We need a driverless scrubber-dryer: a robot that washes a building's hard floors by itself and picks the water up again. The customer is a rental firm that sends units to a new site every week. They get knocked about on van tail-lifts, pushed by people who've never seen one, and put back wet. Figure on 200 a year. It's a mid-priced machine, so buyers compare prices, but one that comes back broken costs the firm more than it saved.

It should carry 72 litres of clean water, hold 45 litres of dirty water, run 4 hours on a charge and wash 2,500 square metres an hour. It has to go through a 950 mm doorway, stay under 1,150 mm long so it can turn in a goods lift, and under 1,350 mm high so people can see over it. Dry, with its battery, no more than 140 kg. It must climb a 1 in 12 ramp with both tanks full, and stop by itself before a stairwell. One person must be able to push it when it's dead. It backs on to the charging dock we already make, whose contacts are centred 340 mm above the floor. The safety rules are those for automatic commercial floor machines, IEC 63327. Everything low down lives in detergent and grit, and cleaners must be able to empty and rinse it without tools.

We have an ordinary machine-builder's shop with machining, sheet work, welding and painting. Around us are moulders, foundries, extruders, rubber and foam converters, board assemblers and the usual catalogue suppliers.

The designer's answer:

**Water, battery and weight**

Water decides the size of this machine. 72 kg of clean water and 45 kg of dirty on about 120 kg of robot makes 240 kg rolling, and I use that for driving and braking.

Motors, blower and electronics should average 570 W, so four hours take 2.28 kWh. In lead-acid at about 35 Wh/kg that is 65 kg even if drained flat, and the robot would pass 140 kg. A 25.6 V, 100 Ah lithium iron phosphate pack holds 2.56 kWh in 20 kg, and four hours use 89% of it.

One tank with a flexible bag between clean and dirty water would save 45 litres. On a footprint of 0.25 m² that is 180 mm of height. But grit cuts bags, and a hire cleaner won't rinse behind one. Two rigid tanks fit under 1,350 mm, so I take them. They stand one behind the other on a shelf 545 mm up, with the battery, blower and lift actuators below. The battery sits on the chassis floor, where its weight helps most.

**Two small discs, not one large one**

The brushes go between a front castor and the drive wheels. One 494 mm disc would need 188 mm more length than two staggered 250 mm discs, which take 306. The robot would grow from 1,010 to about 1,200 mm, over the limit. So there are two discs, 244 mm apart across and 56 mm along. Their lanes overlap by 6 mm, and the discs just clear each other.

They scrub 494 mm. At 1.2 m/s that is 0.494 × 1.2 × 3,600 = 2,130 m²/h, short of 2,500. Discs of 300 mm would scrub 594 mm and reach 2,570, but would push the skirt more than 50 mm outside the body, where it takes every knock. They would take 361 mm of length instead of 306, which makes the robot 1,065 mm long and still fits. Driving at 1.4 m/s would outrun the stairwell sensors. I report the shortfall and leave the choice to you.

The deck hangs on four parallel links, so it stays level as it moves. A screw actuator always runs down to its end switch and presses through two springs of 1.06 N/mm, so no force control is needed. New bristles compress the springs 57 mm: 121 N plus the deck's 12.6 kg gives 25 kg. After 20 mm of wear it is still 21 kg. Each brush carries 122 N at a mean radius of 113 mm. With friction of 0.25 it needs 3.4 N m, and with 0.5 it needs 6.9, against a motor rated at 7, so on a stickier floor the control board must raise the deck. A 300 mm disc, with a mean radius of 138 mm, would need up to 8.4 and so a stronger motor.

**Driving, stopping and not falling over**

The ramp takes 196 N, and rolling drag at 2% another 47 N. Two gear motors of 15 N m on 200 mm wheels push with 300 N. The motor shaft only passes torque; the wheel runs on its own shaft in two 6005 bearings. With half the robot on one wheel, 1.18 kN, the outer bearing sees 1.18 × 34.5/26 = 1.6 kN, a quarter of its static rating. A side force of 0.35 kN in a hard turn adds 0.35 × 100/26 = 1.3 kN, which is still under half.

From 1.2 m/s, 300 N stops 240 kg in 0.58 m, and 50 ms of delay add 0.06. Two distance sensors under the chassis floor look crosswise, 17° down, and see the floor 810 mm ahead of the castor. That is enough on the level. Going down the ramp only about 150 N is left for braking and the stop grows to 1.2 m with the delay, so the software, by the computer's tilt sensor, must hold the robot to 0.9 m/s there, a limit still to be written. From that speed it stops in 0.7 m.

The worst case for tipping is a full dirty tank behind an empty clean one, about 1,640 N in all. I estimate that it balances at 13°. Rated thrust acts like a lean of atan(300/1,640) = 10°, but peak thrust like 20°. So two rollers stand behind the axle, 23 mm off the floor, and catch the robot at 12°. One degree is too thin, so the driver caps thrust at 300 N, and a tilt test must confirm the 13°.

The red button has two channels: one drops the main contactor, the other the traction driver's torque, and spring brakes fall in. For pushing, a lever just ahead of the push bar frees the brakes while a hand squeezes it toward the bar. Let go, it springs back and they fall in. A handle that locks out would let the robot run away on a ramp, and nobody can push well while pulling one out. The lever opens both channels, so nothing can drive while it is squeezed.

**Getting the water back**

The squeegee is 840 mm wide, the most that leaves 55 mm a side in the doorway. A fixed beam would leave water in every turn, so it swings 30° each way about a pin ahead of it. It lies on the floor by its own weight. Its actuator lifts it through slotted lugs with about 9 kg × 9.81 × 362/225 = 140 N, out of 750. If the beam catches, it must give before the chassis does, so the knobs sit in slots open to the rear and the beam pulls out.

The blower moves 25 l/s with nothing in its way. In the beam's 32 mm outlet that is 31 m/s, which carries water up as drops. Under suction it moves less, so pick-up isn't shown until the flow is read from its curve. In the tank the float shuts below the inlet's mouth, so a full tank neither floods the blower nor runs back to the floor. The suction hose is a stretch hose, which follows the squeegee without a hanging loop.

**What 200 a year allows**

No large injection mould pays at this volume. Covers are 3 mm ABS, vacuum formed, which asks for draft, generous radii and openings that a router can reach. The tanks are rotomoulded polyethylene with 5 mm walls and hollow ties from front to back; pipes of the same plastic are welded in.

The chassis is S235 sheet, mostly 3 mm, laser cut, bent, welded and powder coated, because it takes the castor, wheels and bumps. Above it the side sheets, shelf and electrics wall are bolted 5052 aluminium. The brush deck is 304 stainless, since grit will wear through any paint there. The squeegee beam is milled from 6061; its curved seats and suction channel come out of one block without a pattern. Shafts and pivot sleeves are turned from 303. Motors, actuators, castor, wheels, pump, valves, sensors and computer are bought.

**Building and servicing it**

The welded chassis gets castor, rollers and drives, then the squeegee arm, then the deck, built on a bench and screwed on from outside the rails. The shelf is also fitted out on a bench, with tanks above and blower and actuators below, and lowered on as one. Electrics wall, side sheets, top deck, rear cover and handle follow, then wheels, battery and covers, and last the squeegee beam. The side panels pull off by hand. With the left base cover and the battery's four screws out as well, the battery slides out to the left. The dirty tank drains through a rear hose and is rinsed through a loose cover under the lid. Leads are tied every 150 mm, with free loops to the moving brush motors.

**Check against the brief**

- Clean water, 72 l: not shown. The drawing gives just that, with nothing to spare for the moulding's tolerance, so the tank must grow slightly; to be confirmed by filling.
- Dirty water, 45 l: about 48 l by estimate; to be confirmed by filling. It fills before the clean tank is empty, so it needs draining mid-run.
- Four hours: met with a new pack, 2.28 of 2.56 kWh on the 570 W budget. Worn to 80% it lasts 3.6 hours, so it must be larger or be changed sooner. The brushes' share assumes friction of 0.25, so sticky floors will shorten it; to be tested.
- 2,500 m²/h: missed, 2,130 before turns. Will you take that, or 300 mm discs, which reach 2,570 before turns, with stronger motors and the skirt outside the body?
- Picking the water up: not shown; the flow must be read from the blower's curve, and pick-up tested.
- Doorway: met, 840 mm of 950 with the squeegee straight.
- Length: met, 1,010 mm of 1,150, and about 1,118 with the squeegee fully swung.
- Height: met, about 1,205 mm of 1,350 with the lid shut.
- Mass: met. I rate it at 125 kg of the 140: the pieces add up to about 122, and I allow 3 for leads and hoses.
- Ramp: met, 243 N needed of 300, with deck and squeegee raised.
- Stairwell: to be tested. On the level it needs 0.64 m of the 0.81 it sees, and down the ramp, held to 0.9 m/s, 0.7 m. Aimed 2° low, the sensors see only 0.73 m, which leaves the ramp just 0.03 m to spare. Dark floors may fool the sensors, and the tyres brake where the brushes have just wetted the floor. So a weak return stops the robot like a drop, even if it then refuses some dark floors, and stops on wet floors must set its speed.
- Pushing it dead: missed. With full tanks it rolls at about 50 N, but the lifts lock without power. Brushes left on the floor drag another 61 to 122 N, and squeegee and gearboxes add theirs. The ramp adds 196 N, so drain it first. Both lifts must also work by hand, and how a hand gets at them has to be worked out: the deck's actuator is shut in between the battery and the electrics wall. The brakes come off under the hand that pushes; how hard it must squeeze is to be tested.
- Dock: height met, contacts at 340 mm on a steel bracket meant for the full 300 N of thrust. They lie about 95 mm ahead of the squeegee's rear edge, and about 110 mm once it is raised for backing, so the dock has to reach over it; to be tested. If yours can't, the contacts must move back at least 110 mm, on a stronger bracket that stays clear of the suction hose when the squeegee swings.
- Emptying and rinsing without tools: met; hose cap, lid, tank cover and the clean tank's drain cock all work by hand.
- Detergent, grit and wet storage: not shown. The squeegee's arm and yoke are only painted steel, and the drive motors and actuators aren't specified as sealed; both must change.
- Tail-lift knocks: not shown; a drop must be set and worked out for castor, wheels and frame.
- IEC 63327: missed, for want of the safety-rated scanner below; the rest is to be tested.
- Price: not costed.

One weak spot I don't accept: the bumper leads the nose by only 16 mm, so it relies on the other sensors to slow the robot to 0.1 m/s first. If they miss someone, it hits at up to 1.2 m/s, so a safety-rated scanner must do the slowing, at a higher price. It must look out lower than the lidar's 243 mm, to see someone lying down, and its room in the nose is still to be checked.

Weak spots still open: along a wall, about 170 mm stays unscrubbed. Can the hirer mop that strip, or must a side brush be added? The full clean tank's sides bulge by an estimated 5 mm, as much as the nearest lead has beside them, and creep adds more, so the leads there must move. The beam should let go at about 485 N and the chassis yield at about 560, a thin margin that needs a pull test. Knobs turned a sixth tighter use it up, so the release must not hang on their grip.

The model that follows has neither the safety-rated scanner nor lifts that work by hand. Both hold up its release, and so do the other changes called for above, and the charging contacts if your dock can't reach them.

design.py (build123d, millimetres) builds the pieces and their assembly, and ends with product, the parts list, where each made piece names the folder of its shop programs. Its other words: bodies: what moves as one, the first standing still; joins: how the copies of a body hold; joints: a tree, each at 0 in the pose drawn; after: joints that move first; holds_by: the pair that keeps a setting, or hand, or load; stops: copies that meet at the end of a range; loops: pins that close a linkage; rolls: how it runs on the floor; springs: their two ends; cables: drawn only; order: each copy with the way it comes from, and how far; show: about six seconds of the product at work; along: threaded on before the wire is fixed; carries: the load of its use; yearly: how many are made in a year; spec: the ratings, loads, sizes and flows of such a product; drives: what moves each axis; tools: tool points with their payload. Part 1 of 5:

FILE: design.py
import math
from contextlib import contextmanager
from functools import cache

from build123d import *


# The nose points to -y and the left side to +x; the origin is on the floor under the drive axle.
ON_BASE = (Align.CENTER, Align.CENTER, Align.MIN)
UNDER = (Align.CENTER, Align.CENTER, Align.MAX)
SIDES = (1, -1)
UP, DOWN, AFT, AHEAD = (0, 0, 1), (0, 0, -1), (0, 1, 0), (0, -1, 0)
T = 3  # sheet of frame and deck, and its inner bend radius
STEEL, STAINLESS, SHEET_ALU, BAR_ALU = "mild steel S235", "stainless steel 304", "aluminium 5052-H32", "aluminium 6061-T6"
CLEAR = {3: 3.4, 4: 4.5, 5: 5.5, 6: 6.6, 8: 9}  # clearance holes, ISO 273
CLINCH = {3: 4.2, 4: 5.4, 5: 6.4, 6: 8.7}  # holes for self-clinching nuts

# ---- Skin. The flanks are two planes that toe in toward the nose; on them, u runs aft and z up.
FLANK_X, TOE, FLANK_END, TOP_Z = 262, 3, 118, 1176
WALL, WALL_SPREAD = 3, 0.2  # of the formed covers, and how much thicker the face of a deep-drawn one may come
SEAM, RIM_GAP, GLUE_LINE = 3, 0.3, 0.1
NOSE_LINE = [(-690, 130), (-686, 215), (-677, 340), (-651, 540), (-628, 660), (-596, 795), (-556, 925), (-503, 1040), (-441, 1110), (-362, 1151)]  # y, z on the centre line
NOSE_CROWN, NOSE_CORNER = (800, 1500), (75, 42)  # radii at the foot and at the brow
NOSE_FOOT, NOSE_BACK, NOSE_TIP, NOSE_RIM_U = 190, -318, -342, -449
BROW, BROW_SLOPE = NOSE_LINE[-2], 21  # the cross seam between nose and lid falls aft from here
GROOVE_Y, GROOVE_R, GROOVE_Z = -652, 1100, (220, 266)
NOSE_SCREWS = [(-567, 292), (-543, 535), (-498, 785), (-425, 1025)]  # u, z
LAMP, SONAR, CAMERA_Z, LIDAR_Z = (195, 346), (116, 822), 643, 243
CAMERA_WINDOW, LIDAR_WINDOW = (94, 30), (112, 34)
LAMP_D, SONAR_D, BEZEL_D = 22, 20, 42
LID_LINE = [*NOSE_LINE[-3:], (-240, 1179), (-110, 1196), (20, 1203), (150, 1203)]
FINGER_GAP = (28, 14)  # how far along the cross seam it starts, and its height
LID_CROWN, LID_EDGE, LID_CORNER, LID_BACK, LID_TOE, LID_DRAFT = 1700, 42, 70, 68, 4.5, 3
TRIM_H, PANEL_H, PANEL_CROWN, PANEL_CREST, TRAY_DRAFT = 13, 21, 9000, -140, 8  # trim and panel stand this far off the flank
TRIM_FRONT, TRIM_CORNERS = [(-538, 398), (-318, 1128), (20, TOP_Z), (FLANK_END, TOP_Z)], (25, 95, 300, 14)
PANEL_LINE, PANEL_CORNERS = [(-442, 318), (-270, 1037), (30, 1092), (FLANK_END, 1056), (FLANK_END, 318)], (35, 70, 80, 25, 25)
STRIP_LINE, STRIP_BEND, STRIP_W, STRIP_SLOT = [(-498, 432), (-314, 1085), (2, 1141)], 140, 34, 16
BASE_Z, BASE_STEP, BASE_DEEP, ARCH_R = (148, 315), (236, 274), 60, 112  # the arch leaves the tyre 12 all round, and lets the cover come off over it
BASE_ROWS = [(-470, 3.5, 2.5), (-430, 5.5, 2), (-390, 9, -1), (-350, 12, -6), (-310, 13, -13), (-270, 13, -20), (-230, 13, -27), (-190, 13, -33),
             *((u, 13, -37.2 - k * 2.1) for k, u in enumerate(range(-150, 131, 40)))]  # u, and how far out its band and its foot stand; aft, the foot runs parallel to the rail
SIDE_SONARS, SIDE_SONAR_Z = (-390, -110, 90), 210
TRIM_PEGS = [(-462, 440), (-398, 680), (-325, 940), (-150, 1088), (-12, 1110)]  # trims and panels pull off: their bonded pegs sit in grommets
PEG_REACH, PEG_D, PEG_HOLE, GROMMET_LIP = 237, 10, 14, 2
CREST_PEGS, EDGE_PEGS = [(PANEL_CREST, z) for z in (640, 1000)], [(PANEL_CREST + way * PEG_REACH, z) for way, z in ((-1, 400), (1, 400), (1, 1000))]
BASE_SCREWS = [(u, 298) for u in (-300, 32)]
BASE_STAYS, BASE_RAIL_SCREW = {"Front": (-390, 164), "Middle": (-270, 164)}, (-110, 164)  # u, z: the foot is screwed to two stays and, over a spacer, to the rail
BACK_RIM, BACK_Y, BACK_FOOT, BACK_CORNER, BACK_EDGE, BACK_LEANS = FLANK_END + SEAM, 205, 305, 36, 30, (18, 6)  # rear cover
BUMPER_Z, BUMPER_T, BUMPER_APEX, BUMPER_CORNER_Y, BUMPER_RADII = (138, 188), 30, -691, -645, (58, 788)
BUMPER_SINK = 13  # the band lies this far behind the nose's skin, so that all the strip ahead of the nose is soft travel
HANDLE, HANDLE_L, HANDLE_D = (280, 1170), 450, 25

# ---- Chassis and frame
FLOOR_Z, FLOOR_FRONT, RAIL_X, RAIL_LOW = 270, -638, 201, 150
FLOOR_TOP = FLOOR_Z + T
FLOOR_TABS, FLOOR_BOLT_Z, BATTERY_DOOR = (-412, -356, -15, 80), 336, (-272, -48, 510)
AXLE_WEB_Y, AXLE_WEB_H, CASTOR_RIB_X, SHELF_RIBS, SHELF_RIB_STUDS, STAY_X = 40, 40, 52, (-225, -85), (-210, -105, 0, 105, 210), 209
CASTOR_Y, CASTOR_H, CASTOR_D, CASTOR_TRAIL, CASTOR_HOLES, WEB_Y = -550, 128, 100, 38, (80, 60), -455
TIP_ROLLER = (175, -545, 56)
# A roller inside each rail stands 23 off the floor, clear of a 20 step and of a ramp of 11 degrees. It catches the robot when that has leant back 12 degrees; the worst load balances at 13.
TAIL_ROLLER = (112, 58)  # y, z
DOCK_FOOT = (56, 110)  # y, from and to: where the dock bracket's cheeks stand on the floor
SHELF_Z, SHELF_FRONT, SHELF_BOLTS, SHELF_BOLT_Z, SHELF_LIP_Z = 545, -415, (-340, -190, -40, 85), 572, 523
SHELF_TOP = SHELF_Z + T
BULKHEAD_Y, BULKHEAD_W, BULKHEAD_TOP = SHELF_FRONT - T, 440, 790
TOP_DECK_Z, TOP_BOLTS, TOP_BOLT_Z = 1168, (35, 100), 1112
HINGE_X, HINGE_Y, HINGE_PITCH = 170, 88, 36
LID_PLATE, LID_PLATE_T, LID_RIB_X, LID_OPEN = (204, -110), 8, 120, 95

# ---- Wheels
WHEEL_D, WHEEL_W, WHEEL_X, RIM_D = 200, 55, 220, 156
AXLE_Z = WHEEL_D / 2
HOUSING_X, BEARING, BEARING_AT, SEAL, END_FLOAT = RAIL_X + T, (25, 47, 12), (3, 29), (30, 40, 7), 0.4  # 6005 bearings, DIN 3760 seal
DRIVE_PCD, WHEEL_PCD, HUB_FACE, DRIVE_SHAFT = 75, 48, 60, 14

# ---- Brush deck
DECK_Z, DECK_FLANGE_Z, DECK_HALF, DECK_Y, DECK_CHAMFER = 72, 38, 265, (-440, -114), (180, -355)
DECK_TOP = DECK_Z + T
SKIRT_Z, SKIRT_BOLT_Z, STRAP_W, STRAP_T, RUBBER_T = (2, 66), 44, 20, 1.5, 3
# The skirt floats: its strap hangs by four upright slots on guides, and at work it lies on the floor by its own 8 N, however worn the bristles are.
# The strap backs the rubber down to a lip of 18, which lies 22 or more from the bristles and can't reach them even if it is folded flat.
SKIRT_FLOAT, SKIRT_LIP, SKIRT_GAP, GUIDE_Z, GUIDE_COLLAR, GUIDE_JOURNAL = 22, 18, 3.7, 55, 3, 3
BRUSH_X, BRUSH_Y, BRUSH_STAGGER = 122, -269.5, 56  # the left brush runs behind the right one, so that their lanes overlap by 6, and by 1 when worn
BRUSH_D, BRUSH_TOP, BRUSH_PCD, BRUSH_SHAFT, BRISTLE_L, BRISTLE_WEAR = 250, 49, 80, 16, 31, 20
LUG_R, LUG_TURN, HUB_PCD, HUB_H, NOZZLE_R, GUTTER_R, DISC_R = 55, 20, 42, 16, 80, 96, 121
LINK_L, LINK_T, LINK_X, LINK_Y, LINK_Z, DECK_LIFT = 180, 6, 188, -235, (125, 185), 60
LINK_ANGLE = math.degrees(math.asin(DECK_LIFT / 2 / LINK_L))
LINK_ROOT_Y = LINK_Y - LINK_L * math.cos(math.radians(LINK_ANGLE))
COLLAR, JOURNAL, BUSH_D = 6, 7.4, 12
LIFT_Y, SADDLE_T = -294, 4  # where the actuator takes the deck
# At work the actuator always runs to its lower end switch, DECK_PRESS down, and the springs alone set the load. The deck's 12.6 kg and two springs of 1.06 N/mm, fitted 27 short,
# load new brushes with 25 kg and worn ones with 21. The saddle then still has 10 to float either way, so the actuator can't drive it on to its lower stop (27 kg).
SPRING_WIRE, SPRING_D, SPRING_COILS, SPRING_FREE, SPRING_L, SPRING_SPAN, DECK_BUMP = 1.8, 22, 10.5, 97, 70, 120, 10
DECK_PRESS, DECK_FLOAT = BRISTLE_WEAR + DECK_BUMP, BRISTLE_WEAR + 2 * DECK_BUMP
EYE, BRACKET_PITCH, BRACKET_HALF, ACTUATOR_SHUT = 22, 42, 13.5, 255
SADDLE_RISE = T + SPRING_L  # from the deck to the saddle at its upper stop
SADDLE_Z = DECK_TOP + SADDLE_RISE
DECK_EYE = (0, LIFT_Y, SADDLE_Z + SADDLE_T + EYE)
DOSING_BOWS = [((-30, -405, 180), (1, 0, 0)), ((-100, -420, 185), (1, 0, -1))]  # point and heading: each dosing hose hangs in a free bow, with slack for the deck's lowest place

# ---- Squeegee
BLADE_Y, BLADE_R, BLADE_H, BEAM_HALF, SQUEEGEE_W = (247, 297), (1700, 1150), 48, 410, 840
BEAM_Z, BEAM_LIP, BEAM_WALL, BLADE_BOLT_Z, BLADE_BOLTS = (18, 40, 49, 55), 8, 8, 30, (-330, -220, -110, 0, 110, 220, 330)
FRONT_LIP = RUBBER_T  # ahead, the lip ends flush with the blade, which leaves the tyres their room at both ends of the swing
STUB_Y, STUB_D, STUB_L, KNOB, WALL_ROLLER = sum(BLADE_Y) / 2, 38, 62, (270, 245), (385, 185)
ROLLER_D, ROLLER_W, ROLLER_COLLAR = 70, 22, 14
ROLLER_SPAN = ROLLER_COLLAR + ROLLER_W + 0.4
YOKE_T, YOKE_X, YOKE_WHEEL_Y, SWIVEL_Y, STOP_R, SWING = 4, 48, 195, 60, 75, 30
ARM_HINGE, ARM_HALF, ARM_TOP, ARM_BACK, STOP_Z, SWIVEL_Z, ARM_EYE, ARM_LIFT = (-90, 155), 55, 175, 118, 70, (68, 178), (0, 135, 224), 38
# The arm's lugs run aft as ribs to both axle webs, which take the wrench when an end of the squeegee catches on something.
ARM_LUG_T, ARM_LUG_W, ARM_LUG_TIP, ARM_LUG_KNEE, ARM_RIB_Y = 4, (68, 28), 16, (-67, 200), -15  # widths at the floor and at the tip
# At work the actuator's pin stands ARM_SLACK down its slot: the squeegee lies on the floor by its own weight, free to fall 23 and to rise 35.
ARM_SLOT, ARM_SLACK, ARM_PLAY = 36, 14, 0.2
CENTRING_L, CENTRING_Z = 80, 104  # the spring that keeps the lifted squeegee straight

# ---- Tanks and what hangs on them
TANK_WALL, TANK_HALF, TANK_EDGE = 5, {"clean": 222, "dirty": 238}, 20
CLEAN_Y, CLEAN_TOP, DIRTY_Y, DIRTY_TOP = (-404, -88), 1145, (-80, 156), 1110
CLEAN_LINE = [(CLEAN_Y[0], SHELF_TOP), (CLEAN_Y[1], SHELF_TOP), (CLEAN_Y[1], CLEAN_TOP), (-270, CLEAN_TOP), (CLEAN_Y[0], 1095)]  # 72 litres under the overflow
DIRTY_LINE = [(DIRTY_Y[0], SHELF_TOP), (DIRTY_Y[1], SHELF_TOP), (DIRTY_Y[1], 1052), (118, DIRTY_TOP), (DIRTY_Y[0], DIRTY_TOP)]  # 48 litres before the float shuts
NECK, NECK_Y, NECK_TOP, MOUTH, COVER_T, GASKET_T, PAD_T = (350, 150), 5, 1136, (260, 96), 6, 6, 20
COVER_Z = NECK_TOP + GASKET_T - 2
TIES, TIE_D = {"clean": (700, 900), "dirty": (680, 805, 930)}, (56, 36)  # hollow posts, moulded in, tie front to back: heights; diameters at the mouth and the waist
TANK_BOLTS = {"clean": [(s * 180, y) for s in SIDES for y in (-370, -135)], "dirty": [(s * 180, y) for s in SIDES for y in (-45, 122)] + [(0, 60)]}  # the fifth holds the floor down against the suction
PIPE_D, STANDPIPE, FLOAT_SEAT, STAY_Z = 40, (-75, 20), 1085, 990
# The float shuts at a level of 1051 at most; the spout's bore begins at 1080, the standpipe ends at 1085, level with the float's seat, and the drain hose ends at 1100.
INLET, SPOUT_Z, PIPE_END, BAFFLE_X, DRAIN_TOP = (90, 1000), 1098, 235, -34, 1100
DRAIN, DRAIN_PIPE_L, SUMP_Y, SUMP_D, SUMP_Z = (145, 360), 149, sum(DIRTY_Y) / 2, 104, SHELF_TOP - 15
FILLER, OUTLET, REFILL_PORT, PROBES = (0, -200, 80), (-60, -365), (-70, -290), ((-150, -180), (-200, 80))
OVERFLOW, OVERFLOW_D, OVERFLOW_Z = (55, -270), 32, (FLOOR_Z - 8, CLEAN_TOP - 17)  # passes 13 l/min, and lets it fall under the chassis
BLOWER_TOP, BLOWER_PCD, BLOWER_GASKET_T, EXHAUST = SHELF_Z - 6, 160, 10, (-190, 20)
BATTERY, BATTERY_Y, BATTERY_BOLTS = (345, 190, 230), -155, [(s * 186, y) for s in SIDES for y in (-200, -90)]
PUMP, PUMP_PITCH, VALVE, FILL_VALVE, VALVE_PITCH = (130, -300), (70, 56), (-120, -365), (-148, -290), (0, 50)
FILTER, FILTER_PITCH, FILTER_TAILS = (-100, 82), (64, 0), 28

# ---- Electrics: x, z and the pitch of the screws on the bulkhead
COMPUTER, SONAR_HUB, BOARD_AT = (-118, 700, 170, 80), (-125, 595, 130, 0), (120, 700)
BOARD, BOARD_T, BOARD_HOLES, STANDOFF = (176, 130), 1.6, [(x, y) for x in (-83, 0, 83) for y in (-60, 60)], 12
SOCKET_ROWS = {50: ["computer", "traction driver", "cleaning driver", "sonar hub", "battery", "stop button", "start button", "bumper"],
               35: [None, "clean probe", "recovery probe", *(f"drop sensor {k}" for k in range(1, 5)), "drive enable", "brake release"], -35: ["right strip", "right lamp", "left lamp", "left strip"],
               -50: ["supply", "contactor", "precharge", "fill valve", "valve", "pump", "deck actuator", "squeegee actuator"]}
SOCKETS = {name: (18 * (k - (len(row) - 1) / 2), y) for y, row in SOCKET_ROWS.items() for k, name in enumerate(row) if name}
DRIVERS = [(s * 112, 450, 150, 60) for s in SIDES]
CONTACTOR, FUSE, CONVERTER = (-155, 335, 62, 0), (-45, 335, 102, 0), (155, 335, 84, 0)
FEEDS, GLAND_D = [(60, 312), (60, 348)], 16  # minus and plus from the battery cross the bulkhead in nylon glands, M16 x 1.5
LIDAR_AT, LIDAR_PITCH, LIDAR_EAR, LIDAR_EYE = ((0, -606), (-110, 162)), 96, 32, 66
# Four drop sensors hang under the floor: x, y, the heading outward from straight ahead, the tilt from the plumb and the bracket's leg. Each is taught its range on a level floor.
# The front pair looks crosswise out of the lidar's window, from beside the lidar's field, and sees the floor 35 outside the tyres and 810 ahead of the castor (730 if aimed 2 degrees low).
# With both tanks full, 240 kg stop from 1.2 m/s in 580 at rated torque, and 50 ms of delay add 60; at a tyre grip of 0.3 no load takes more than 670.
# The depth camera watches the floor from 1.2 m on. The rear pair sees it 600 behind the axle, over the lifted squeegee; the robot backs at 0.3 m/s at most.
DROPS = {"Front": (66, -616, -28, 73, 18), "Rear": (165, 124, 164, 65, 30)}
SCREEN, BUTTONS, BUTTON_Z, DOCK, REFILL, BACK_SONARS = (-90, 930, 184, 124), (-135, -70, 0, 70), 1090, (-110, 340, 130, 0), (200, 440), [(s * 205, 350) for s in SIDES]
BUTTON_D, DRAIN_CLIP_Z, DOCK_WINDOW = 22, 880, (92, 32)


def slope(degrees):
    return math.tan(math.radians(degrees))


def polar(radius, degrees):
    return radius * math.cos(math.radians(degrees)), radius * math.sin(math.radians(degrees))


def spot(point, way, x_dir=None):
    return Plane(origin=tuple(point), x_dir=x_dir, z_dir=tuple(way)) if x_dir else Plane(origin=tuple(point), z_dir=tuple(way))


def flank(side, w=0):
    """A flank's plane, w further out: x runs aft, y up, and z toward +x."""
    aft = Vector(side * math.sin(math.radians(TOE)), math.cos(math.radians(TOE)), 0)
    return Plane((side * FLANK_X, 0, 0), aft, aft.cross(Vector(UP))).offset(side * w)


def on_flank(side, u, z, w, outward=True):
    return spot(flank(side, w).from_local_coords((u, z, 0)), flank(side).z_dir * side * (1 if outward else -1))


def flank_x(y, w=0):
    return FLANK_X + y * slope(TOE) + w / math.cos(math.radians(TOE))


def grid(x, y, across, along):
    return sorted({(x + i * across / 2, y + j * along / 2) for i in SIDES for j in SIDES})


def both_halves(points):
    return [*points, *((-x, y) for x, y in points[::-1] if x)]


def winding(points):
    return math.copysign(1, sum(a[0] * b[1] - a[1] * b[0] for a, b in zip(points, [*points[1:], points[0]])))


def outline(points, radii=0):
    """A polygon with its corners rounded, as a face."""
    radii = radii if isinstance(radii, (tuple, list)) else [radii] * len(points)
    face = Face(Wire.make_polygon(points[::int(winding(points))]))
    for point, radius in zip(points, radii):
        if radius:
            face = face.fillet_2d(radius, [face.vertices().sort_by_distance(point)[0]])
    return face


def rounded(wide, high, radius):
    return outline(both_halves([(wide / 2, -high / 2), (wide / 2, high / 2)]), radius)


def beside(points, by):
    """A line of corners moved to its left."""
    normals = [Vector(p[1] - q[1], q[0] - p[0]).normalized() for p, q in zip(points, points[1:])]
    moved = [Vector(p) + (n + m) * (by / (1 + n.dot(m))) for p, n, m in zip(points, [normals[0], *normals], [*normals, normals[-1]])]
    return [(p.X, p.Y) for p in moved]


def inset(points, by):
    """The corners of a polygon whose sides are moved inward."""
    return beside([points[-1], *points, points[0]], by * winding(points))[1:-1]


def band(points, radii, start, end):
    """The section of a strip that runs from start to end on the right of a line of corners, which bends to the left with these radii."""
    return outline([*beside(points, -start), *beside(points, -end)[::-1]], [0, *(r + start for r in radii), 0, 0, *(r + end for r in radii[::-1]), 0])


def flange(plane, a, b, angle, leg, t=T):
    """A bend and its leg on the edge from a to b of a sheet that lies on plane, to the right of that edge. leg: a length, or a face whose x runs along the edge.
    Gives the solids and the plane of the leg."""
    start, run = plane.from_local_coords(a), plane.from_local_coords(b) - plane.from_local_coords(a)
    edge = Plane(start, run.normalized(), plane.z_dir)
    hinge = Axis(edge.from_local_coords((0, 0, 2 * t if angle > 0 else -t)), edge.x_dir * math.copysign(1, angle))
    knee = Solid.revolve(edge * Face(Wire.make_polygon([(0, 0, 0), (run.length, 0, 0), (run.length, 0, t), (0, 0, t)])), abs(angle), hinge)
    face = leg if isinstance(leg, Face) else outline([(0, 0), (run.length, 0), (run.length, leg), (0, leg)], (0, 0, 2 * t, 2 * t))
    turned = Plane(hinge.position + (start - hinge.position).rotate(hinge, abs(angle)), edge.x_dir, edge.z_dir.rotate(hinge, abs(angle)))
    return [knee, Solid.extrude(turned * face, turned.z_dir * t)], turned


def drills(spots, d, reach=10):
    """The holes of fasteners that stand at these spots."""
    return [Solid.make_cylinder(d / 2, 2 * reach, s.offset(-reach)) for s in spots]


def turned(*profile, radii=0):
    """A half section (radius, z) to be revolved about z."""
    return Plane.XZ * outline(list(profile), radii)


# ======== Skin
@cache
def spine(*line):
    return Edge.make_spline([Vector(0, y, z) for y, z in line])


def station(line, t):
    """The plane square to a centre line: x across the robot, y into it."""
    return Plane(spine(*line).position_at(t), (1, 0, 0), spine(*line).tangent_at(t))


def nose_arcs(t, wall):
    """A section of the nose: its plane, the crown's and the corner's centre and radius, and where the side meets the back."""
    plane, blend = station(NOSE_LINE, t), max(0, 2 * t - 1) ** 2 * (3 - 2 * max(0, 2 * t - 1))
    crown, corner = (a + (b - a) * blend - wall for a, b in (NOSE_CROWN, NOSE_CORNER))
    half, flare, deep = flank_x(plane.origin.Y, WALL - wall), slope(TOE) * plane.y_dir.Y, (NOSE_BACK - plane.origin.Y) / plane.y_dir.Y
    out, along, hub = Vector(1, -flare).normalized(), Vector(flare, 1).normalized(), Vector(0, crown + wall)
    foot = Vector(half, 0) - out * corner - hub
    centre = hub + foot - along * (foot.dot(along) + math.sqrt(foot.dot(along) ** 2 - foot.length ** 2 + (crown - corner) ** 2))
    return plane, hub, crown, centre, corner, out, Vector(half + flare * deep, deep)


def nose_section(t, wall):
    plane, hub, _, centre, corner, out, back = nose_arcs(t, wall)
    up = (centre - hub).normalized()
    right = [centre + up * corner, centre + (up + out).normalized() * corner, centre + out * corner, back]
    left = [Vector(-p.X, p.Y) for p in right]
    return plane * Wire([Edge.make_three_point_arc(left[0], (0, wall), right[0]), Edge.make_three_point_arc(*right[:3]), Edge.make_line(*right[2:]),
                         Edge.make_line(right[3], left[3]), Edge.make_line(left[3], left[2]), Edge.make_three_point_arc(*left[2::-1])])


@cache
def on_nose(x, z):
    """The spot on the nose's skin at that width and height."""
    low, high = 0, 1
    for _ in range(20):
        plane, hub, crown, centre, corner, *_ = nose_arcs((low + high) / 2, 0)
        middle, radius = (hub, crown) if abs(x) < centre.X * crown / (crown - corner) else (Vector(math.copysign(centre.X, x), centre.Y), corner)
        out = Vector(x - middle.X, -math.sqrt(radius ** 2 - (x - middle.X) ** 2))
        point = plane.from_local_coords(middle + out)
        low, high = ((low + high) / 2, high) if point.Z < z else (low, (low + high) / 2)
    return spot(point, plane.x_dir * out.X + plane.y_dir * out.Y)


@cache
def nose_body(wall):
    """The nose as a solid, wall under its skin, with the lidar's groove."""
    body = Solid.make_loft([nose_section(k / 18, wall) for k in range(19)])
    low, high = GROOVE_Z
    groove = outline(inset([(GROOVE_R, low), (GROOVE_R + 80, low - 18), (GROOVE_R + 80, high + 45), (GROOVE_R, high)], -wall), (4 + wall, 0, 0, 4 + wall))
    hub = Vector(0, GROOVE_Y + GROOVE_R, 0)
    body = body.cut(Solid.revolve(Plane(hub, polar(1, -120), polar(1, 150)) * groove, 60, Axis(hub, UP))).solid()
    lips = {e for f in body.faces().filter_by(GeomType.BSPLINE) for e in f.edges()} & {e for f in body.faces() if f.geom_type in (GeomType.CONE, GeomType.TORUS, GeomType.CYLINDER) for e in f.edges()}
    return body.fillet(8 - wall, lips)


def brow(gap):
    """The plane of the cross seam, facing the lid."""
    return Plane((0, *BROW), (1, 0, 0), (0, *polar(1, 90 - BROW_SLOPE))).offset(gap)


def trim_room():
    """What the trim and the base cover take from the nose and the lid, seen from the side."""
    edge = [*TRIM_FRONT[:3], (300, TOP_Z), (300, 100), (NOSE_RIM_U + SEAM, 100), (NOSE_RIM_U + SEAM, TRIM_FRONT[0][1])]
    return outline(inset(edge, -SEAM), (*(r + SEAM for r in TRIM_CORNERS[:3]), 0, 0, 0, 6))


def trim_cut(side):
    """The nose's rim on one side; it is square to the other flank, on which the nose lies when it is trimmed."""
    way = flank(-side).z_dir * side
    return Solid.extrude((flank(side, WALL / 2) * trim_room()).translate(way * 40), way * -120)


def nose_windows():
    return [Plane.XZ.offset(560) * Pos(0, z) * rounded(*size, r) for z, size, r in ((CAMERA_Z, CAMERA_WINDOW, 12), (LIDAR_Z, LIDAR_WINDOW, 5))]


LAMPS, FRONT_SONARS = ([on_nose(s * x, z) for s in SIDES] for x, z in (LAMP, SONAR))
NOSE_SPOTS = [on_flank(s, u, z, WALL) for s in SIDES for u, z in NOSE_SCREWS]


@cache
def make_nose():
    with BuildPart() as nose:
        add(nose_body(0))
        add(nose_body(WALL), mode=Mode.SUBTRACT, clean=False)
        split(bisect_by=Plane.XY.offset(NOSE_FOOT))
        split(bisect_by=brow(0), keep=Keep.BOTTOM)
        split(bisect_by=Plane.XZ.offset(-NOSE_TIP))
        add([*(trim_cut(side) for side in SIDES), *(Solid.extrude(w, (0, -140, 0)) for w in nose_windows()),
             *drills(LAMPS, LAMP_D), *drills(FRONT_SONARS, BEZEL_D + 0.2), *drills(NOSE_SPOTS, CLEAR[6])], mode=Mode.SUBTRACT, clean=False)
    return nose.part


@cache
def lid_body(wall):
    """The lid as a solid, wall under its skin: a drafted block under a crowned top, with a round edge."""
    edge = (330, LID_CROWN - math.sqrt((LID_CROWN - wall) ** 2 - 330 ** 2))
    crown = Shell.make_loft([station(LID_LINE, k / 12) * Wire([Edge.make_three_point_arc((-edge[0], edge[1]), (0, wall), edge)]) for k in range(13)]).face()
    front, foot = BROW[0] - 15, 1000
    plan = both_halves([(flank_x(BROW[0], WALL + 5) + (y - BROW[0]) * slope(LID_TOE), y) for y in (front - 40, LID_BACK)])
    rings = [Pos(0, 0, z) * outline(inset(plan, by), (0, LID_CORNER - by, LID_CORNER - by, 0)).outer_wire() for z in (foot, 1240) for by in [wall + (z - foot) * slope(LID_DRAFT)]]
    block = Solid.make_loft(rings, ruled=True).split(Plane.XZ.offset(-front), Keep.BOTTOM)
    body = min(Compound(list(block.split(crown, Keep.ALL))).solids(), key=lambda s: s.center().Z)
    return body.fillet(LID_EDGE - wall, [e for e in max(body.faces(), key=lambda f: f.center().Z).edges() if e.center().Y > front + 1])


def lid_room():
    """What lies under the lid's rim, seen from the side."""
    return Plane.YZ * Pos(-1, 0) * trim_room()


def finger_gap():
    """The cross seam opens out at both ends, where a hand lifts the lid."""
    return Plane.YZ * Pos(*BROW) * Rot(0, 0, -BROW_SLOPE) * Pos(FINGER_GAP[0] + 60, FINGER_GAP[1] - 11) * rounded(120, 22, 10)


@cache
def make_lid():
    with BuildPart() as lid:
        add(lid_body(0))
        split(bisect_by=brow(SEAM))
        add([lid_body(WALL), *(Solid.extrude(Pos(-300, 0, 0) * face, (600, 0, 0)) for face in (lid_room(), finger_gap()))], mode=Mode.SUBTRACT, clean=False)
    return lid.part


@cache
def make_lid_rib():
    """Bonded between the lid and its plate"""
    crest = [(edge := LID_RIB_X + LID_PLATE_T / 2, LID_CROWN - math.sqrt((LID_CROWN - WALL) ** 2 - edge ** 2) + 0.05)]
    top = [station(LID_LINE, t / 100).from_local_coords(crest[0]) for t in range(48, 79, 6)]
    with BuildPart() as rib:
        with BuildSketch():
            with BuildLine():
                Spline(*((p.Y, p.Z) for p in top))
                Polyline((top[-1].Y, top[-1].Z), (top[-1].Y, TOP_DECK_Z), (LID_PLATE[1] - 10, TOP_DECK_Z), (top[0].Y, top[0].Z - 12), (top[0].Y, top[0].Z))
            make_face()
        extrude(amount=LID_PLATE_T)
    return rib.part


def tray(points, radii, wall, high):
    """A shallow drafted body on z = 0, wall under its skin. The radii of hollow corners are negative."""
    rings = [Pos(0, 0, z) * outline(inset(points, by), [abs(r - by) for r in radii]).outer_wire() for z in (-5, high - wall) for by in [wall + z * slope(TRAY_DRAFT)]]
    return Solid.make_loft(rings, ruled=True)


@cache
def trim_body(wall):
    gap, low = inset(PANEL_LINE, -SEAM), TRIM_FRONT[0][1]
    start = gap[0][0] + (gap[1][0] - gap[0][0]) * (low - gap[0][1]) / (gap[1][1] - gap[0][1])
    end = gap[2][1] + (gap[3][1] - gap[2][1]) * (FLANK_END - gap[2][0]) / (gap[3][0] - gap[2][0])
    body = tray([(start, low), *TRIM_FRONT, (FLANK_END, end), gap[2], gap[1]], (14, *TRIM_CORNERS, 14, -PANEL_CORNERS[2] - SEAM, -PANEL_CORNERS[1] - SEAM), wall, TRIM_H)
    return body.fillet(7 - wall, body.faces().sort_by(Axis.Z)[-1].edges())


def strip_shape(width):
    with BuildSketch() as strip:
        with BuildLine():
            FilletPolyline(*STRIP_LINE, radius=STRIP_BEND)
            offset(amount=width / 2)
        make_face()
    return strip.sketch.face()


@cache
def make_left_trim():
    with BuildPart() as trim:
        add(trim_body(0))
        split(bisect_by=Plane.XY.offset(RIM_GAP))
        add(trim_body(WALL), mode=Mode.SUBTRACT)
        extrude(strip_shape(STRIP_SLOT), amount=20, dir=UP, mode=Mode.SUBTRACT)  # lets the light through
    return trim.part


def mirrored(part, about=Plane.XY):
    with BuildPart() as other:
        add(mirror(part, about, mode=Mode.PRIVATE))
    return other.part


@cache
def make_right_trim():
    return mirrored(make_left_trim())


@cache
def make_diffuser():
    with BuildPart() as diffuser:
        extrude(strip_shape(STRIP_W), amount=3, dir=UP)
    return diffuser.part


@cache
def panel_body(wall):
    crown = Solid.make_cylinder(PANEL_CROWN - wall, 1000, Plane((PANEL_CREST, 200, PANEL_H - PANEL_CROWN), DOWN, AFT))
    body = (tray(PANEL_LINE, PANEL_CORNERS, wall, PANEL_H + 6) & crown).solid()
    return body.fillet(8 - wall, max(body.faces(), key=lambda f: f.center().Z).edges())


@cache
def make_left_panel():
    with BuildPart() as panel:
        add(panel_body(0))
        split(bisect_by=Plane.XY.offset(RIM_GAP))
        add(panel_body(WALL), mode=Mode.SUBTRACT, clean=False)
    return panel.part


@cache
def make_right_panel():
    return mirrored(make_left_panel())


@cache
def base_body(wall):
    """The base cover as a solid: a band under the panel, which steps in to leave the wheel its room."""
    rings = []
    for u, top, foot in BASE_ROWS:
        low, high = BASE_Z[0] - 20, BASE_Z[1] + 20
        corners = inset([(low, -66 - wall), (low, foot), (BASE_STEP[0], foot), (BASE_STEP[1], top), (high, top), (high, -66 - wall)], wall)
        rings.append(Plane.YZ.offset(u) * outline(corners, (0, 0, 16 + wall, 20 - wall, 0, 0)).outer_wire())
    return Solid.make_loft(rings)


def on_foot(side, u, z):
    """A spot on the base cover's foot, in its own coordinates."""
    feet = {row: foot for row, _, foot in BASE_ROWS}
    return spot((u, z, side * feet[u]), (feet[u - 40] - feet[u + 40], 0, side * 80))


def base_sonars(side=1):
    return [on_foot(side, u, SIDE_SONAR_Z) for u in SIDE_SONARS]


def wheel_arch():
    return Pos(0, AXLE_Z) * Face(Wire.make_circle(ARCH_R))


def base_screws(side=1):
    return [spot((*p, side * TRIM_H), (0, 0, side)) for p in BASE_SCREWS] + [on_foot(side, *p) for p in (*BASE_STAYS.values(), BASE_RAIL_SCREW)]


@cache
def make_left_base_cover():
    with BuildPart() as cover:
        add(base_body(0))
        with Locations(((NOSE_RIM_U + SEAM + FLANK_END) / 2, sum(BASE_Z) / 2, -BASE_DEEP)):
            Box(FLANK_END - NOSE_RIM_U - SEAM, BASE_Z[1] - BASE_Z[0], 100, align=ON_BASE, mode=Mode.INTERSECT)
        add([base_body(WALL), Solid.extrude(wheel_arch(), (0, 0, -70)), *drills(base_sonars(), SONAR_D), *drills(base_screws(), CLEAR[6])], mode=Mode.SUBTRACT, clean=False)
    return cover.part


@cache
def make_right_base_cover():
    return mirrored(make_left_base_cover())


def on_back(x, z, y=BACK_Y):
    return spot((x, y, z), AFT, (-1, 0, 0))


HANDLE_BOLTS = [(s * 188, z) for s in SIDES for z in (1062, 1112)]
BACK_SCREWS = [on_back(x, SHELF_LIP_Z) for x in (-170, 0, 170)]
BACK_HOLES = [*((x, z, CLEAR[6]) for x, z in HANDLE_BOLTS), *((s.origin.X, s.origin.Z, CLEAR[5]) for s in BACK_SCREWS), *((x, BUTTON_Z, BUTTON_D + 0.5) for x in BUTTONS), (*REFILL, BUTTON_D + 0.5),
              *((x, z, SONAR_D) for x, z in BACK_SONARS), *((x, z, CLEAR[4]) for x, z in [*grid(*SCREEN), (DRAIN[0], DRAIN_CLIP_Z)]), *((x, z, 8) for x, z in grid(*DOCK)),
              (*INLET, PIPE_D + 4), (*DRAIN, PIPE_D + 4)]
BACK_WINDOWS = [(*SCREEN[:2], 170, 110), (*DOCK[:2], *DOCK_WINDOW), (LIDAR_AT[1][0], SHELF_Z - LIDAR_EYE, *LIDAR_WINDOW)]


@cache
def back_body(wall):
    half, rings = flank_x(BACK_RIM, TRIM_H - 5), []
    for deep in (-5, BACK_Y - BACK_RIM - wall):
        x, high = (deep * slope(lean) + wall / math.cos(math.radians(lean)) for lean in BACK_LEANS)
        low = BACK_FOOT - 60 + deep * slope(BACK_LEANS[1]) + wall
        rings.append(Plane.XZ.offset(-BACK_RIM - deep) * outline(both_halves([(half - x, low), (half - x, TOP_Z - high)]), BACK_CORNER - wall).outer_wire())
    body = Solid.make_loft(rings, ruled=True)
    return body.fillet(BACK_EDGE - wall, body.faces().sort_by(Axis.Y)[-1].edges())


@cache
def make_rear_cover():
    with BuildPart() as cover:
        add(back_body(0))
        split(bisect_by=Plane.XZ.offset(-BACK_RIM), keep=Keep.BOTTOM)
        split(bisect_by=Plane.XY.offset(BACK_FOOT))
        add(back_body(WALL), mode=Mode.SUBTRACT)
        with BuildSketch(Plane.XZ.offset(-BACK_Y)):
            for x, z, d in BACK_HOLES:
                with Locations((x, z)):
                    Circle(d / 2)
            for x, z, wide, high in BACK_WINDOWS:
                with Locations((x, z)):
                    RectangleRounded(wide, high, 5)
        extrude(amount=2 * WALL, mode=Mode.SUBTRACT)
    return cover.part


PEG_NECK = (-T - GROMMET_LIP - 0.2, GROMMET_LIP)
EDGE_LEAN = math.degrees(math.asin(PEG_REACH / (PANEL_CROWN - WALL)))


def peg(high):
    """Bonded into a cover that stands high off the flank, which is z = 0; its head snaps through a grommet"""
    r, (low, top) = PEG_D / 2, PEG_NECK
    with BuildPart() as part:
        revolve(turned((0, low - 6), (r - 1.2, low - 6), (r + 0.6, low - 1), (r + 0.6, low), (r, low), (r, top), (8, top), (8, high), (0, high)), Axis.Z)
    return part.part


@cache
def make_trim_peg():
    return peg(TRIM_H - WALL)


@cache
def make_crest_peg():
    return peg(PANEL_H - WALL)


@cache
def make_edge_peg():
    return peg(round(PANEL_H - WALL - PEG_REACH * slope(EDGE_LEAN / 2), 1) - GLUE_LINE)


@cache
def make_cover_spacer():
    with BuildPart() as part:
        Cylinder(10, TRIM_H - WALL - GLUE_LINE, align=ON_BASE)
        Hole(CLEAR[6] / 2)
    return part.part


BEZEL_SINK = 10


@cache
def make_sonar_bezel():
    with BuildPart() as bezel:
        revolve(turned((SONAR_D / 2, -BEZEL_SINK - WALL), (13, -BEZEL_SINK - WALL), (13, -20), (BEZEL_D / 2 - 0.5, -20), (BEZEL_D / 2, -19.5), (BEZEL_D / 2, 0), (23, 0), (23, 1), (22.5, 1.5), (20, 1.5), (12.5, -BEZEL_SINK), (SONAR_D / 2, -BEZEL_SINK)), Axis.Z)
    return bezel.part


# ======== Chassis: welded steel
BUMPER_LINE = [(-flank_x(y, -BUMPER_SINK), y) for y in (NOSE_RIM_U, BUMPER_CORNER_Y)]
BUMPER_LINE = [*BUMPER_LINE, (0, BUMPER_APEX + T), *((-x, y) for x, y in BUMPER_LINE[::-1])]
BUMPER_BENDS = (*BUMPER_RADII, BUMPER_RADII[0])
BUMPER_LEAD = on_flank(1, -500, 170, T - BUMPER_SINK, False)
FLOOR_SPOTS = {s: [on_flank(s, u, FLOOR_BOLT_Z, 0) for u in FLOOR_TABS] for s in SIDES}
SHELF_SPOTS = {s: [on_flank(s, u, SHELF_BOLT_Z, 0) for u in SHELF_BOLTS] for s in SIDES}
TOP_SPOTS = {s: [on_flank(s, u, TOP_BOLT_Z, 0) for u in TOP_BOLTS] for s in SIDES}
REAR_DROP_WAYS = grid(0, 64, 296, 0)  # for the drop sensors' leads
CASTOR_BOLTS = grid(0, CASTOR_Y, *CASTOR_HOLES)
BASE_RAIL_HOLE = (flank(1).from_local_coords(on_foot(1, *BASE_RAIL_SCREW).origin).Y, BASE_RAIL_SCREW[1])
BULKHEAD_FEET = [(x, BULKHEAD_Y - 22) for x in (-190, 0, 190)]
PUMP_BOLTS, VALVE_BOLTS, FILL_BOLTS, FILTER_BOLTS = grid(*PUMP, *PUMP_PITCH), grid(*VALVE, *VALVE_PITCH), grid(*FILL_VALVE, *VALVE_PITCH), grid(*FILTER, *FILTER_PITCH)
FLOOR_NUTS = [*PUMP_BOLTS, *VALVE_BOLTS, *FILL_BOLTS, *grid(*LIDAR_AT[0], LIDAR_PITCH, 0)]
CABLE_WAY, WEB_WAYS = 60, [(s * 100, 212.5, 84, 74) for s in SIDES]  # x, z, width and height
FLOOR_WAYS = [*((s * 90, -500, CABLE_WAY) for s in SIDES), (0, LIFT_Y, 44), (*VALVE, 28), (*EXHAUST, 44),  # cables, actuator, water and exhaust air
              (*OVERFLOW, OVERFLOW_D + 8), *((*p, 16) for p in grid(*FILTER, FILTER_TAILS, 0)), *((*p, 16) for p in TANK_BOLTS["clean"][::2])]  # overflow, filter, and the driver for the tank's screws


def flank_edge(side, u0, u1):
    """The edge of a level sheet where its flange to a flank begins."""
    ends = [flank(side, -3 * T).from_local_coords((u, 0, 0)) for u in (u0, u1)]
    return [(p.X, p.Y) for p in ends[::-side]]


@cache
def make_floor():
    plane, back, (x, y, *_) = Plane.XY.offset(FLOOR_Z), FLANK_END - 3, DROPS["Rear"]
    ear = [(x + 30, back), (x + 30, y + 24), (x - 26, y + 24), (x - 26, back)]  # carries a drop sensor
    with BuildPart() as floor:
        with BuildSketch(plane):
            add(outline(both_halves([(37, LIDAR_AT[0][1] + 40), (37, FLOOR_FRONT), (85, FLOOR_FRONT), (165, FLOOR_FRONT + 10), *flank_edge(1, -575, back)[::-1], *ear, (24, back), (24, 80)]), 6))
            with Locations((0, BATTERY_Y)):
                with GridLocations(200, 0, 2, 1):
                    RectangleRounded(90, 130, 15, mode=Mode.SUBTRACT)
            with Locations((60, 0)):
                RectangleRounded(150, 66, 15, mode=Mode.SUBTRACT)  # air for the blower's motor
            for points, d in ((BATTERY_BOLTS, CLINCH[6]), (BULKHEAD_FEET, CLINCH[5]), (FLOOR_NUTS + FILTER_BOLTS, CLINCH[4]), (REAR_DROP_WAYS, PEG_HOLE), *(([(x, y)], d) for x, y, d in FLOOR_WAYS)):
                with Locations(*points):
                    Circle(d / 2, mode=Mode.SUBTRACT)
        extrude(amount=T)
        tabs = [FLOOR_TABS[:2], *((u, u) for u in FLOOR_TABS[2:])]  # the two front screws, under the clean tank, share one
        add([solid for s in SIDES for first, last in tabs for solid in flange(plane, *flank_edge(s, first - 25, last + 25), 90, FLOOR_BOLT_Z + 12 - FLOOR_TOP - T)[0]])
        add(drills([*FLOOR_SPOTS[1], *FLOOR_SPOTS[-1]], CLINCH[6]), mode=Mode.SUBTRACT)
    return floor.part


def tail_tip():
    y, z = TAIL_ROLLER
    return [(y - 8, z - 15), (y + 15, z - 15)]


@cache
def make_rail():
    """x runs aft, y up."""
    with BuildPart() as rail:
        with BuildSketch():
            add(outline([(-590, FLOOR_Z), (-590, CASTOR_H + T), (-450, CASTOR_H + T), (-380, RAIL_LOW), (-115, RAIL_LOW), (-55, 48), (50, 48),
                         *tail_tip(), (112, FLOOR_Z)], (0, 0, 0, 10, 20, 25, 25, 10, 14, 0)))
            with Locations((0, AXLE_Z)):
                Circle(BEARING[1] / 2 + 0.2, mode=Mode.SUBTRACT)
                Rectangle(DRIVE_SHAFT + 2, AXLE_Z, align=(Align.CENTER, Align.MAX), mode=Mode.SUBTRACT)  # the motor's shaft comes up this slot
                with PolarLocations(DRIVE_PCD / 2, 4, 45):
                    Circle(CLEAR[6] / 2, mode=Mode.SUBTRACT)
            with Locations(TAIL_ROLLER, *((LINK_ROOT_Y, z + DECK_LIFT / 2) for z in LINK_Z)):
                Circle(CLEAR[6] / 2, mode=Mode.SUBTRACT)
            with Locations(BASE_RAIL_HOLE):
                Circle(CLINCH[6] / 2, mode=Mode.SUBTRACT)
            with Locations(DECK_EYE[1:]):
                Circle(9, mode=Mode.SUBTRACT)  # the deck actuator's pin goes in through here
            with Locations(*((y, SIDE_SONAR_Z) for y in (-520, -352, -205, -105))):
                RectangleRounded(76, 64, 18, mode=Mode.SUBTRACT)
            with Locations((SIDE_SONARS[-1] + 2, SIDE_SONAR_Z)):
                Circle(12, mode=Mode.SUBTRACT)
        extrude(amount=T)
    return rail.part


@cache
def make_front_plate():
    with BuildPart() as plate:
        with BuildSketch():
            add(outline(BUMPER_LINE, (0, *BUMPER_BENDS, 0)))
            with Locations(*CASTOR_BOLTS):
                Circle(CLEAR[8] / 2, mode=Mode.SUBTRACT)
        extrude(amount=T)
    return plate.part


@cache
def make_castor_web():
    with BuildPart() as web:
        with BuildSketch():
            add(outline(both_halves([(165, CASTOR_H + T), (165, FLOOR_Z)])))
            for x, z, wide, high in WEB_WAYS:
                with Locations((x, z)):
                    RectangleRounded(wide, high, 12, mode=Mode.SUBTRACT)
        extrude(amount=T)
    return web.part


@cache
def make_castor_rib():
    """Takes the castor's load up to the floor and back to the web; x runs aft, y up."""
    with BuildPart() as rib:
        extrude(outline([(WEB_Y, CASTOR_H + T), (CASTOR_Y - 50, CASTOR_H + T), (CASTOR_Y - 50, CASTOR_H + 20), (CASTOR_Y + 20, FLOOR_Z), (WEB_Y, FLOOR_Z)]), amount=T, dir=UP)
    return rib.part


@cache
def make_axle_web():
    """Ties the rails together on each side of the motors, and arches over the squeegee arm; x across, y up."""
    with BuildPart() as web:
        extrude(outline(both_halves([(118, FLOOR_Z - AXLE_WEB_H), (RAIL_X - 20, 62), (RAIL_X, 62), (RAIL_X, FLOOR_Z)]), (30, 8, 0, 0, 0, 0, 8, 30)), amount=T, dir=UP)
    return web.part


@cache
def make_bumper_band():
    with BuildPart() as strip:
        extrude(Pos(0, 0, CASTOR_H) * band(BUMPER_LINE, BUMPER_BENDS, 0, T), amount=BUMPER_Z[1] - CASTOR_H, dir=UP)
        add(drills([BUMPER_LEAD], 10), mode=Mode.SUBTRACT)
    return strip.part


@cache
def make_arm_lug():
    """Slotted over the front axle web and butted on the rear one. It is welded to both and to the floor, and all round the slot; x runs aft, y up."""
    y, low, rib = ARM_HINGE[0], ARM_HINGE[1] - ARM_LUG_TIP, FLOOR_Z - AXLE_WEB_H
    root, tip = (wide / 2 for wide in ARM_LUG_W)
    with BuildPart() as lug:
        with BuildSketch():
            add(outline([(y - root, FLOOR_Z), (y - tip, low), (y + tip, low), ARM_LUG_KNEE, (ARM_RIB_Y, rib), (AXLE_WEB_Y, rib), (AXLE_WEB_Y, FLOOR_Z)], (0, 12, 12, 15, 20, 0, 0)))
            with Locations((-AXLE_WEB_Y - T, FLOOR_Z)):
                Rectangle(T + 1, AXLE_WEB_H + 0.5, align=(Align.MIN, Align.MAX), mode=Mode.SUBTRACT)
            with Locations(ARM_HINGE):
                Circle(CLINCH[6] / 2, mode=Mode.SUBTRACT)
        extrude(amount=ARM_LUG_T)
    return lug.part


@cache
def make_roller_lug():
    """Two of them make a fork, which the roller's bolt clamps on its sleeve. Its pivot is the origin; it is welded on along its top edge."""
    with BuildPart() as lug:
        with BuildSketch():
            add(outline(both_halves([(14, -16), (34, CASTOR_H - TIP_ROLLER[2])]), (12, 0, 0, 12)))
            Circle(CLEAR[6] / 2, mode=Mode.SUBTRACT)
        extrude(amount=T)
    return lug.part


@cache
def make_tail_cheek():
    """Makes a fork for a tail roller with the rail; x runs aft, y up."""
    web = AXLE_WEB_Y + T
    with BuildPart() as cheek:
        with BuildSketch():
            add(outline([(web, 120), *tail_tip(), (tail_tip()[1][0], 75), (web, 215)], (0, 10, 14, 20, 0)))
            with Locations(TAIL_ROLLER):
                Circle(CLEAR[6] / 2, mode=Mode.SUBTRACT)
        extrude(amount=T)
    return cheek.part


@cache
def make_dock_bracket():
    """Stands on the floor behind the rear cover, and takes the push on the charging contacts into the chassis."""
    x, z, pitch, _ = DOCK
    plane, half, low, high, knee = spot((x, BACK_Y - WALL, 0), AHEAD, (1, 0, 0)), pitch / 2 + 9, z - 24, z + 24, BACK_Y - WALL - 2 * T
    front, back = DOCK_FOOT
    cheek = [(knee, high), (knee, low), (knee - 12, low), (back, FLOOR_TOP), (front, FLOOR_TOP), (front, FLOOR_TOP + 8), (knee - 12, high)]  # y, z
    with BuildPart() as bracket:
        with BuildSketch(plane):
            with Locations((0, z)):
                Rectangle(2 * half, high - low)
                RectangleRounded(*DOCK_WINDOW, 5, mode=Mode.SUBTRACT)
                with GridLocations(pitch, 0, 2, 1):
                    Circle(CLINCH[4] / 2, mode=Mode.SUBTRACT)
        extrude(amount=T)
        for s, start, end in ((1, high, low), (-1, low, high)):
            add(flange(plane, (s * half, start), (s * half, end), 90, outline([((start - up) * s, knee - y) for y, up in cheek], (0, 0, 6, 0, 0, 4, 6)))[0])
    return bracket.part


STAY_HALF, STAY_DEEP = 12, WALL + GLUE_LINE + T


def stay_tab(u):
    skin = Plane(flank(1).location * on_foot(1, u, 0).location)
    return spot(skin.offset(-STAY_DEEP).origin, skin.z_dir, UP)


def cover_stay(u):
    """An angle that is welded on the rail; its tab lies behind the foot of the base cover and takes a screw. It is turned over for the right side."""
    plane, edge = stay_tab(u), ((STAY_HALF, -STAY_HALF), (-STAY_HALF, -STAY_HALF))
    angle = math.degrees(math.asin(plane.z_dir.Y)) - 90
    leg = flange(plane, *edge, angle, 4 * T)[1].origin.X - HOUSING_X
    with BuildPart() as stay:
        extrude(plane * outline(both_halves([edge[0], (STAY_HALF, 9)]), (0, 5, 5, 0)), amount=T, dir=plane.z_dir)
        add(flange(plane, *edge, angle, outline([(0, 0), (2 * STAY_HALF, 0), (2 * STAY_HALF, leg), (0, leg)]))[0])
        add(drills([plane], CLINCH[6], 2 * T), mode=Mode.SUBTRACT)
    return stay.part


@cache
def make_front_cover_stay():
    return cover_stay(BASE_STAYS["Front"][0])


@cache
def make_middle_cover_stay():
    return cover_stay(BASE_STAYS["Middle"][0])


DROP_HALF, DROP_NECK, DROP_FOOT = 18, 11, 14

def drop_leg(tilt, reach):
    """The bent leg of a drop sensor's bracket, whose foot lies under z = 0, and the spot on it from which the sensor looks toward -y."""
    face = Pos(DROP_NECK, 0) * outline(both_halves([(DROP_NECK, 0), (DROP_NECK, 2), (DROP_HALF, 9), (DROP_HALF, reach + DROP_HALF)]), (0, 0, T, 2 * T, 2 * T, T, 0, 0))
    solids, leg = flange(Plane.XY.offset(-T), (-DROP_NECK, 0), (DROP_NECK, 0), -tilt, face)
    return solids, spot(leg.from_local_coords((DROP_NECK, reach, 0)), -leg.z_dir, (1, 0, 0))


def drop_bracket(tilt, reach):
    solids, eye = drop_leg(tilt, reach)
    with BuildPart() as bracket:
        extrude(outline(both_halves([(DROP_NECK, 0), (DROP_NECK, -DROP_FOOT)]), (0, T, T, 0)), amount=T, dir=DOWN)
        add(solids)
        add(drills([eye], BUTTON_D + 0.5, 2 * T), mode=Mode.SUBTRACT)
    return bracket.part


@cache
def make_front_drop_bracket():
    return drop_bracket(*DROPS["Front"][-2:])


@cache
def make_rear_drop_bracket():
    return drop_bracket(*DROPS["Rear"][-2:])


# ======== Frame: bolted aluminium
FLANK_LINE = [(-581, 279), (-558, 535), (-513, 785), (-439, 1032), (-392, 1072), (-255, 1132), (20, TOP_Z - 4), (FLANK_END, TOP_Z - 4), (FLANK_END, 279),
              (BATTERY_DOOR[1], 279), BATTERY_DOOR[1:], BATTERY_DOOR[::2], (BATTERY_DOOR[0], 279)]  # the battery slides out through the door, behind the panel
LED_WAY = STRIP_LINE[0]  # the light strip's lead goes in here


@cache
def make_flank():
    with BuildPart() as plate:
        with BuildSketch():
            add(outline(FLANK_LINE, 6))
            for window in ([(-10, 365), (70, 365), (70, 535), (-10, 535)], [(-335, 600), (-170, 600), (-170, 1025), (-240, 1010)], [(-110, 600), (78, 600), (78, 1040), (-110, 1035)]):
                add(outline(window, 20), mode=Mode.SUBTRACT)
            for points, d in (([*((u, FLOOR_BOLT_Z) for u in FLOOR_TABS), *((u, SHELF_BOLT_Z) for u in SHELF_BOLTS), *((u, TOP_BOLT_Z) for u in TOP_BOLTS)], CLEAR[6]),
                              ([*NOSE_SCREWS, *BASE_SCREWS], CLINCH[6]), ([*TRIM_PEGS, *CREST_PEGS, *EDGE_PEGS], PEG_HOLE), ([LED_WAY], 8)):
                with Locations(*points):
                    Circle(d / 2, mode=Mode.SUBTRACT)
        extrude(amount=T)
    return plate.part


BULKHEAD_SPOTS = [spot((x, BULKHEAD_Y, SHELF_LIP_Z), AHEAD) for x in (-185, -30, 185)]
ACTUATOR_STUDS = [p for y in (LIFT_Y, ARM_EYE[1]) for p in grid(0, y, 0, BRACKET_PITCH)]
BLOWER_STUDS = [tuple(a + b for a, b in zip(STANDPIPE, polar(BLOWER_PCD / 2, turn))) for turn in (0, 120, 240)]
RIB_STUDS = [(x, y) for y in SHELF_RIBS for x in SHELF_RIB_STUDS]
LIP, INSERT_FLANGE, SHELF_WAY, SHELF_WAY_D = 38, 18, (70, 168), 44


@cache
def make_shelf():
    plane, front, back = Plane.XY.offset(SHELF_Z), SHELF_FRONT + 2 * T, BACK_Y - WALL - 2 * T
    with BuildPart() as shelf:
        with BuildSketch(plane):
            add(outline(both_halves([(flank_x(front, -3 * T), front), (flank_x(FLANK_END, -3 * T), FLANK_END), (215, back)])))
            for points, d in (([*TANK_BOLTS["clean"], *TANK_BOLTS["dirty"]], INSERT_FLANGE + 1.5), ([*ACTUATOR_STUDS, *BLOWER_STUDS, *RIB_STUDS], 6), (grid(*LIDAR_AT[1], LIDAR_PITCH, 0), CLINCH[4]),
                              ([STANDPIPE], 70), ([OUTLET, REFILL_PORT], 40), ([OVERFLOW], 62), ([(DRAIN[0], SUMP_Y)], SUMP_D + 12), ([SHELF_WAY], SHELF_WAY_D)):
                with Locations(*points):
                    Circle(d / 2, mode=Mode.SUBTRACT)
        extrude(amount=T)
        add([solid for s in SIDES for solid in flange(plane, *flank_edge(s, -385, 105), 90, LIP)[0]])
        add([*flange(plane, (210, front), (-210, front), -90, LIP)[0], *flange(plane, (-205, back), (205, back), -90, LIP)[0]])
        add([*drills([*SHELF_SPOTS[1], *SHELF_SPOTS[-1]], CLINCH[6]), *drills([*BULKHEAD_SPOTS, *BACK_SCREWS], CLINCH[5])], mode=Mode.SUBTRACT)
    return shelf.part


@cache
def make_shelf_rib():
    """A channel across the shelf's underside, which carries the water to the flanks."""
    plane, half, wide = Plane.XY.offset(-T), SHELF_RIB_STUDS[-1] + 18, 14
    with BuildPart() as rib:
        with BuildSketch(plane):
            Rectangle(2 * half, 2 * wide)
            with Locations(*((x, 0) for x in SHELF_RIB_STUDS)):
                Circle(CLEAR[6] / 2, mode=Mode.SUBTRACT)
        extrude(amount=T)
        add([solid for s in SIDES for solid in flange(plane, (-s * half, s * wide), (s * half, s * wide), -90, 20)[0]])
    return rib.part
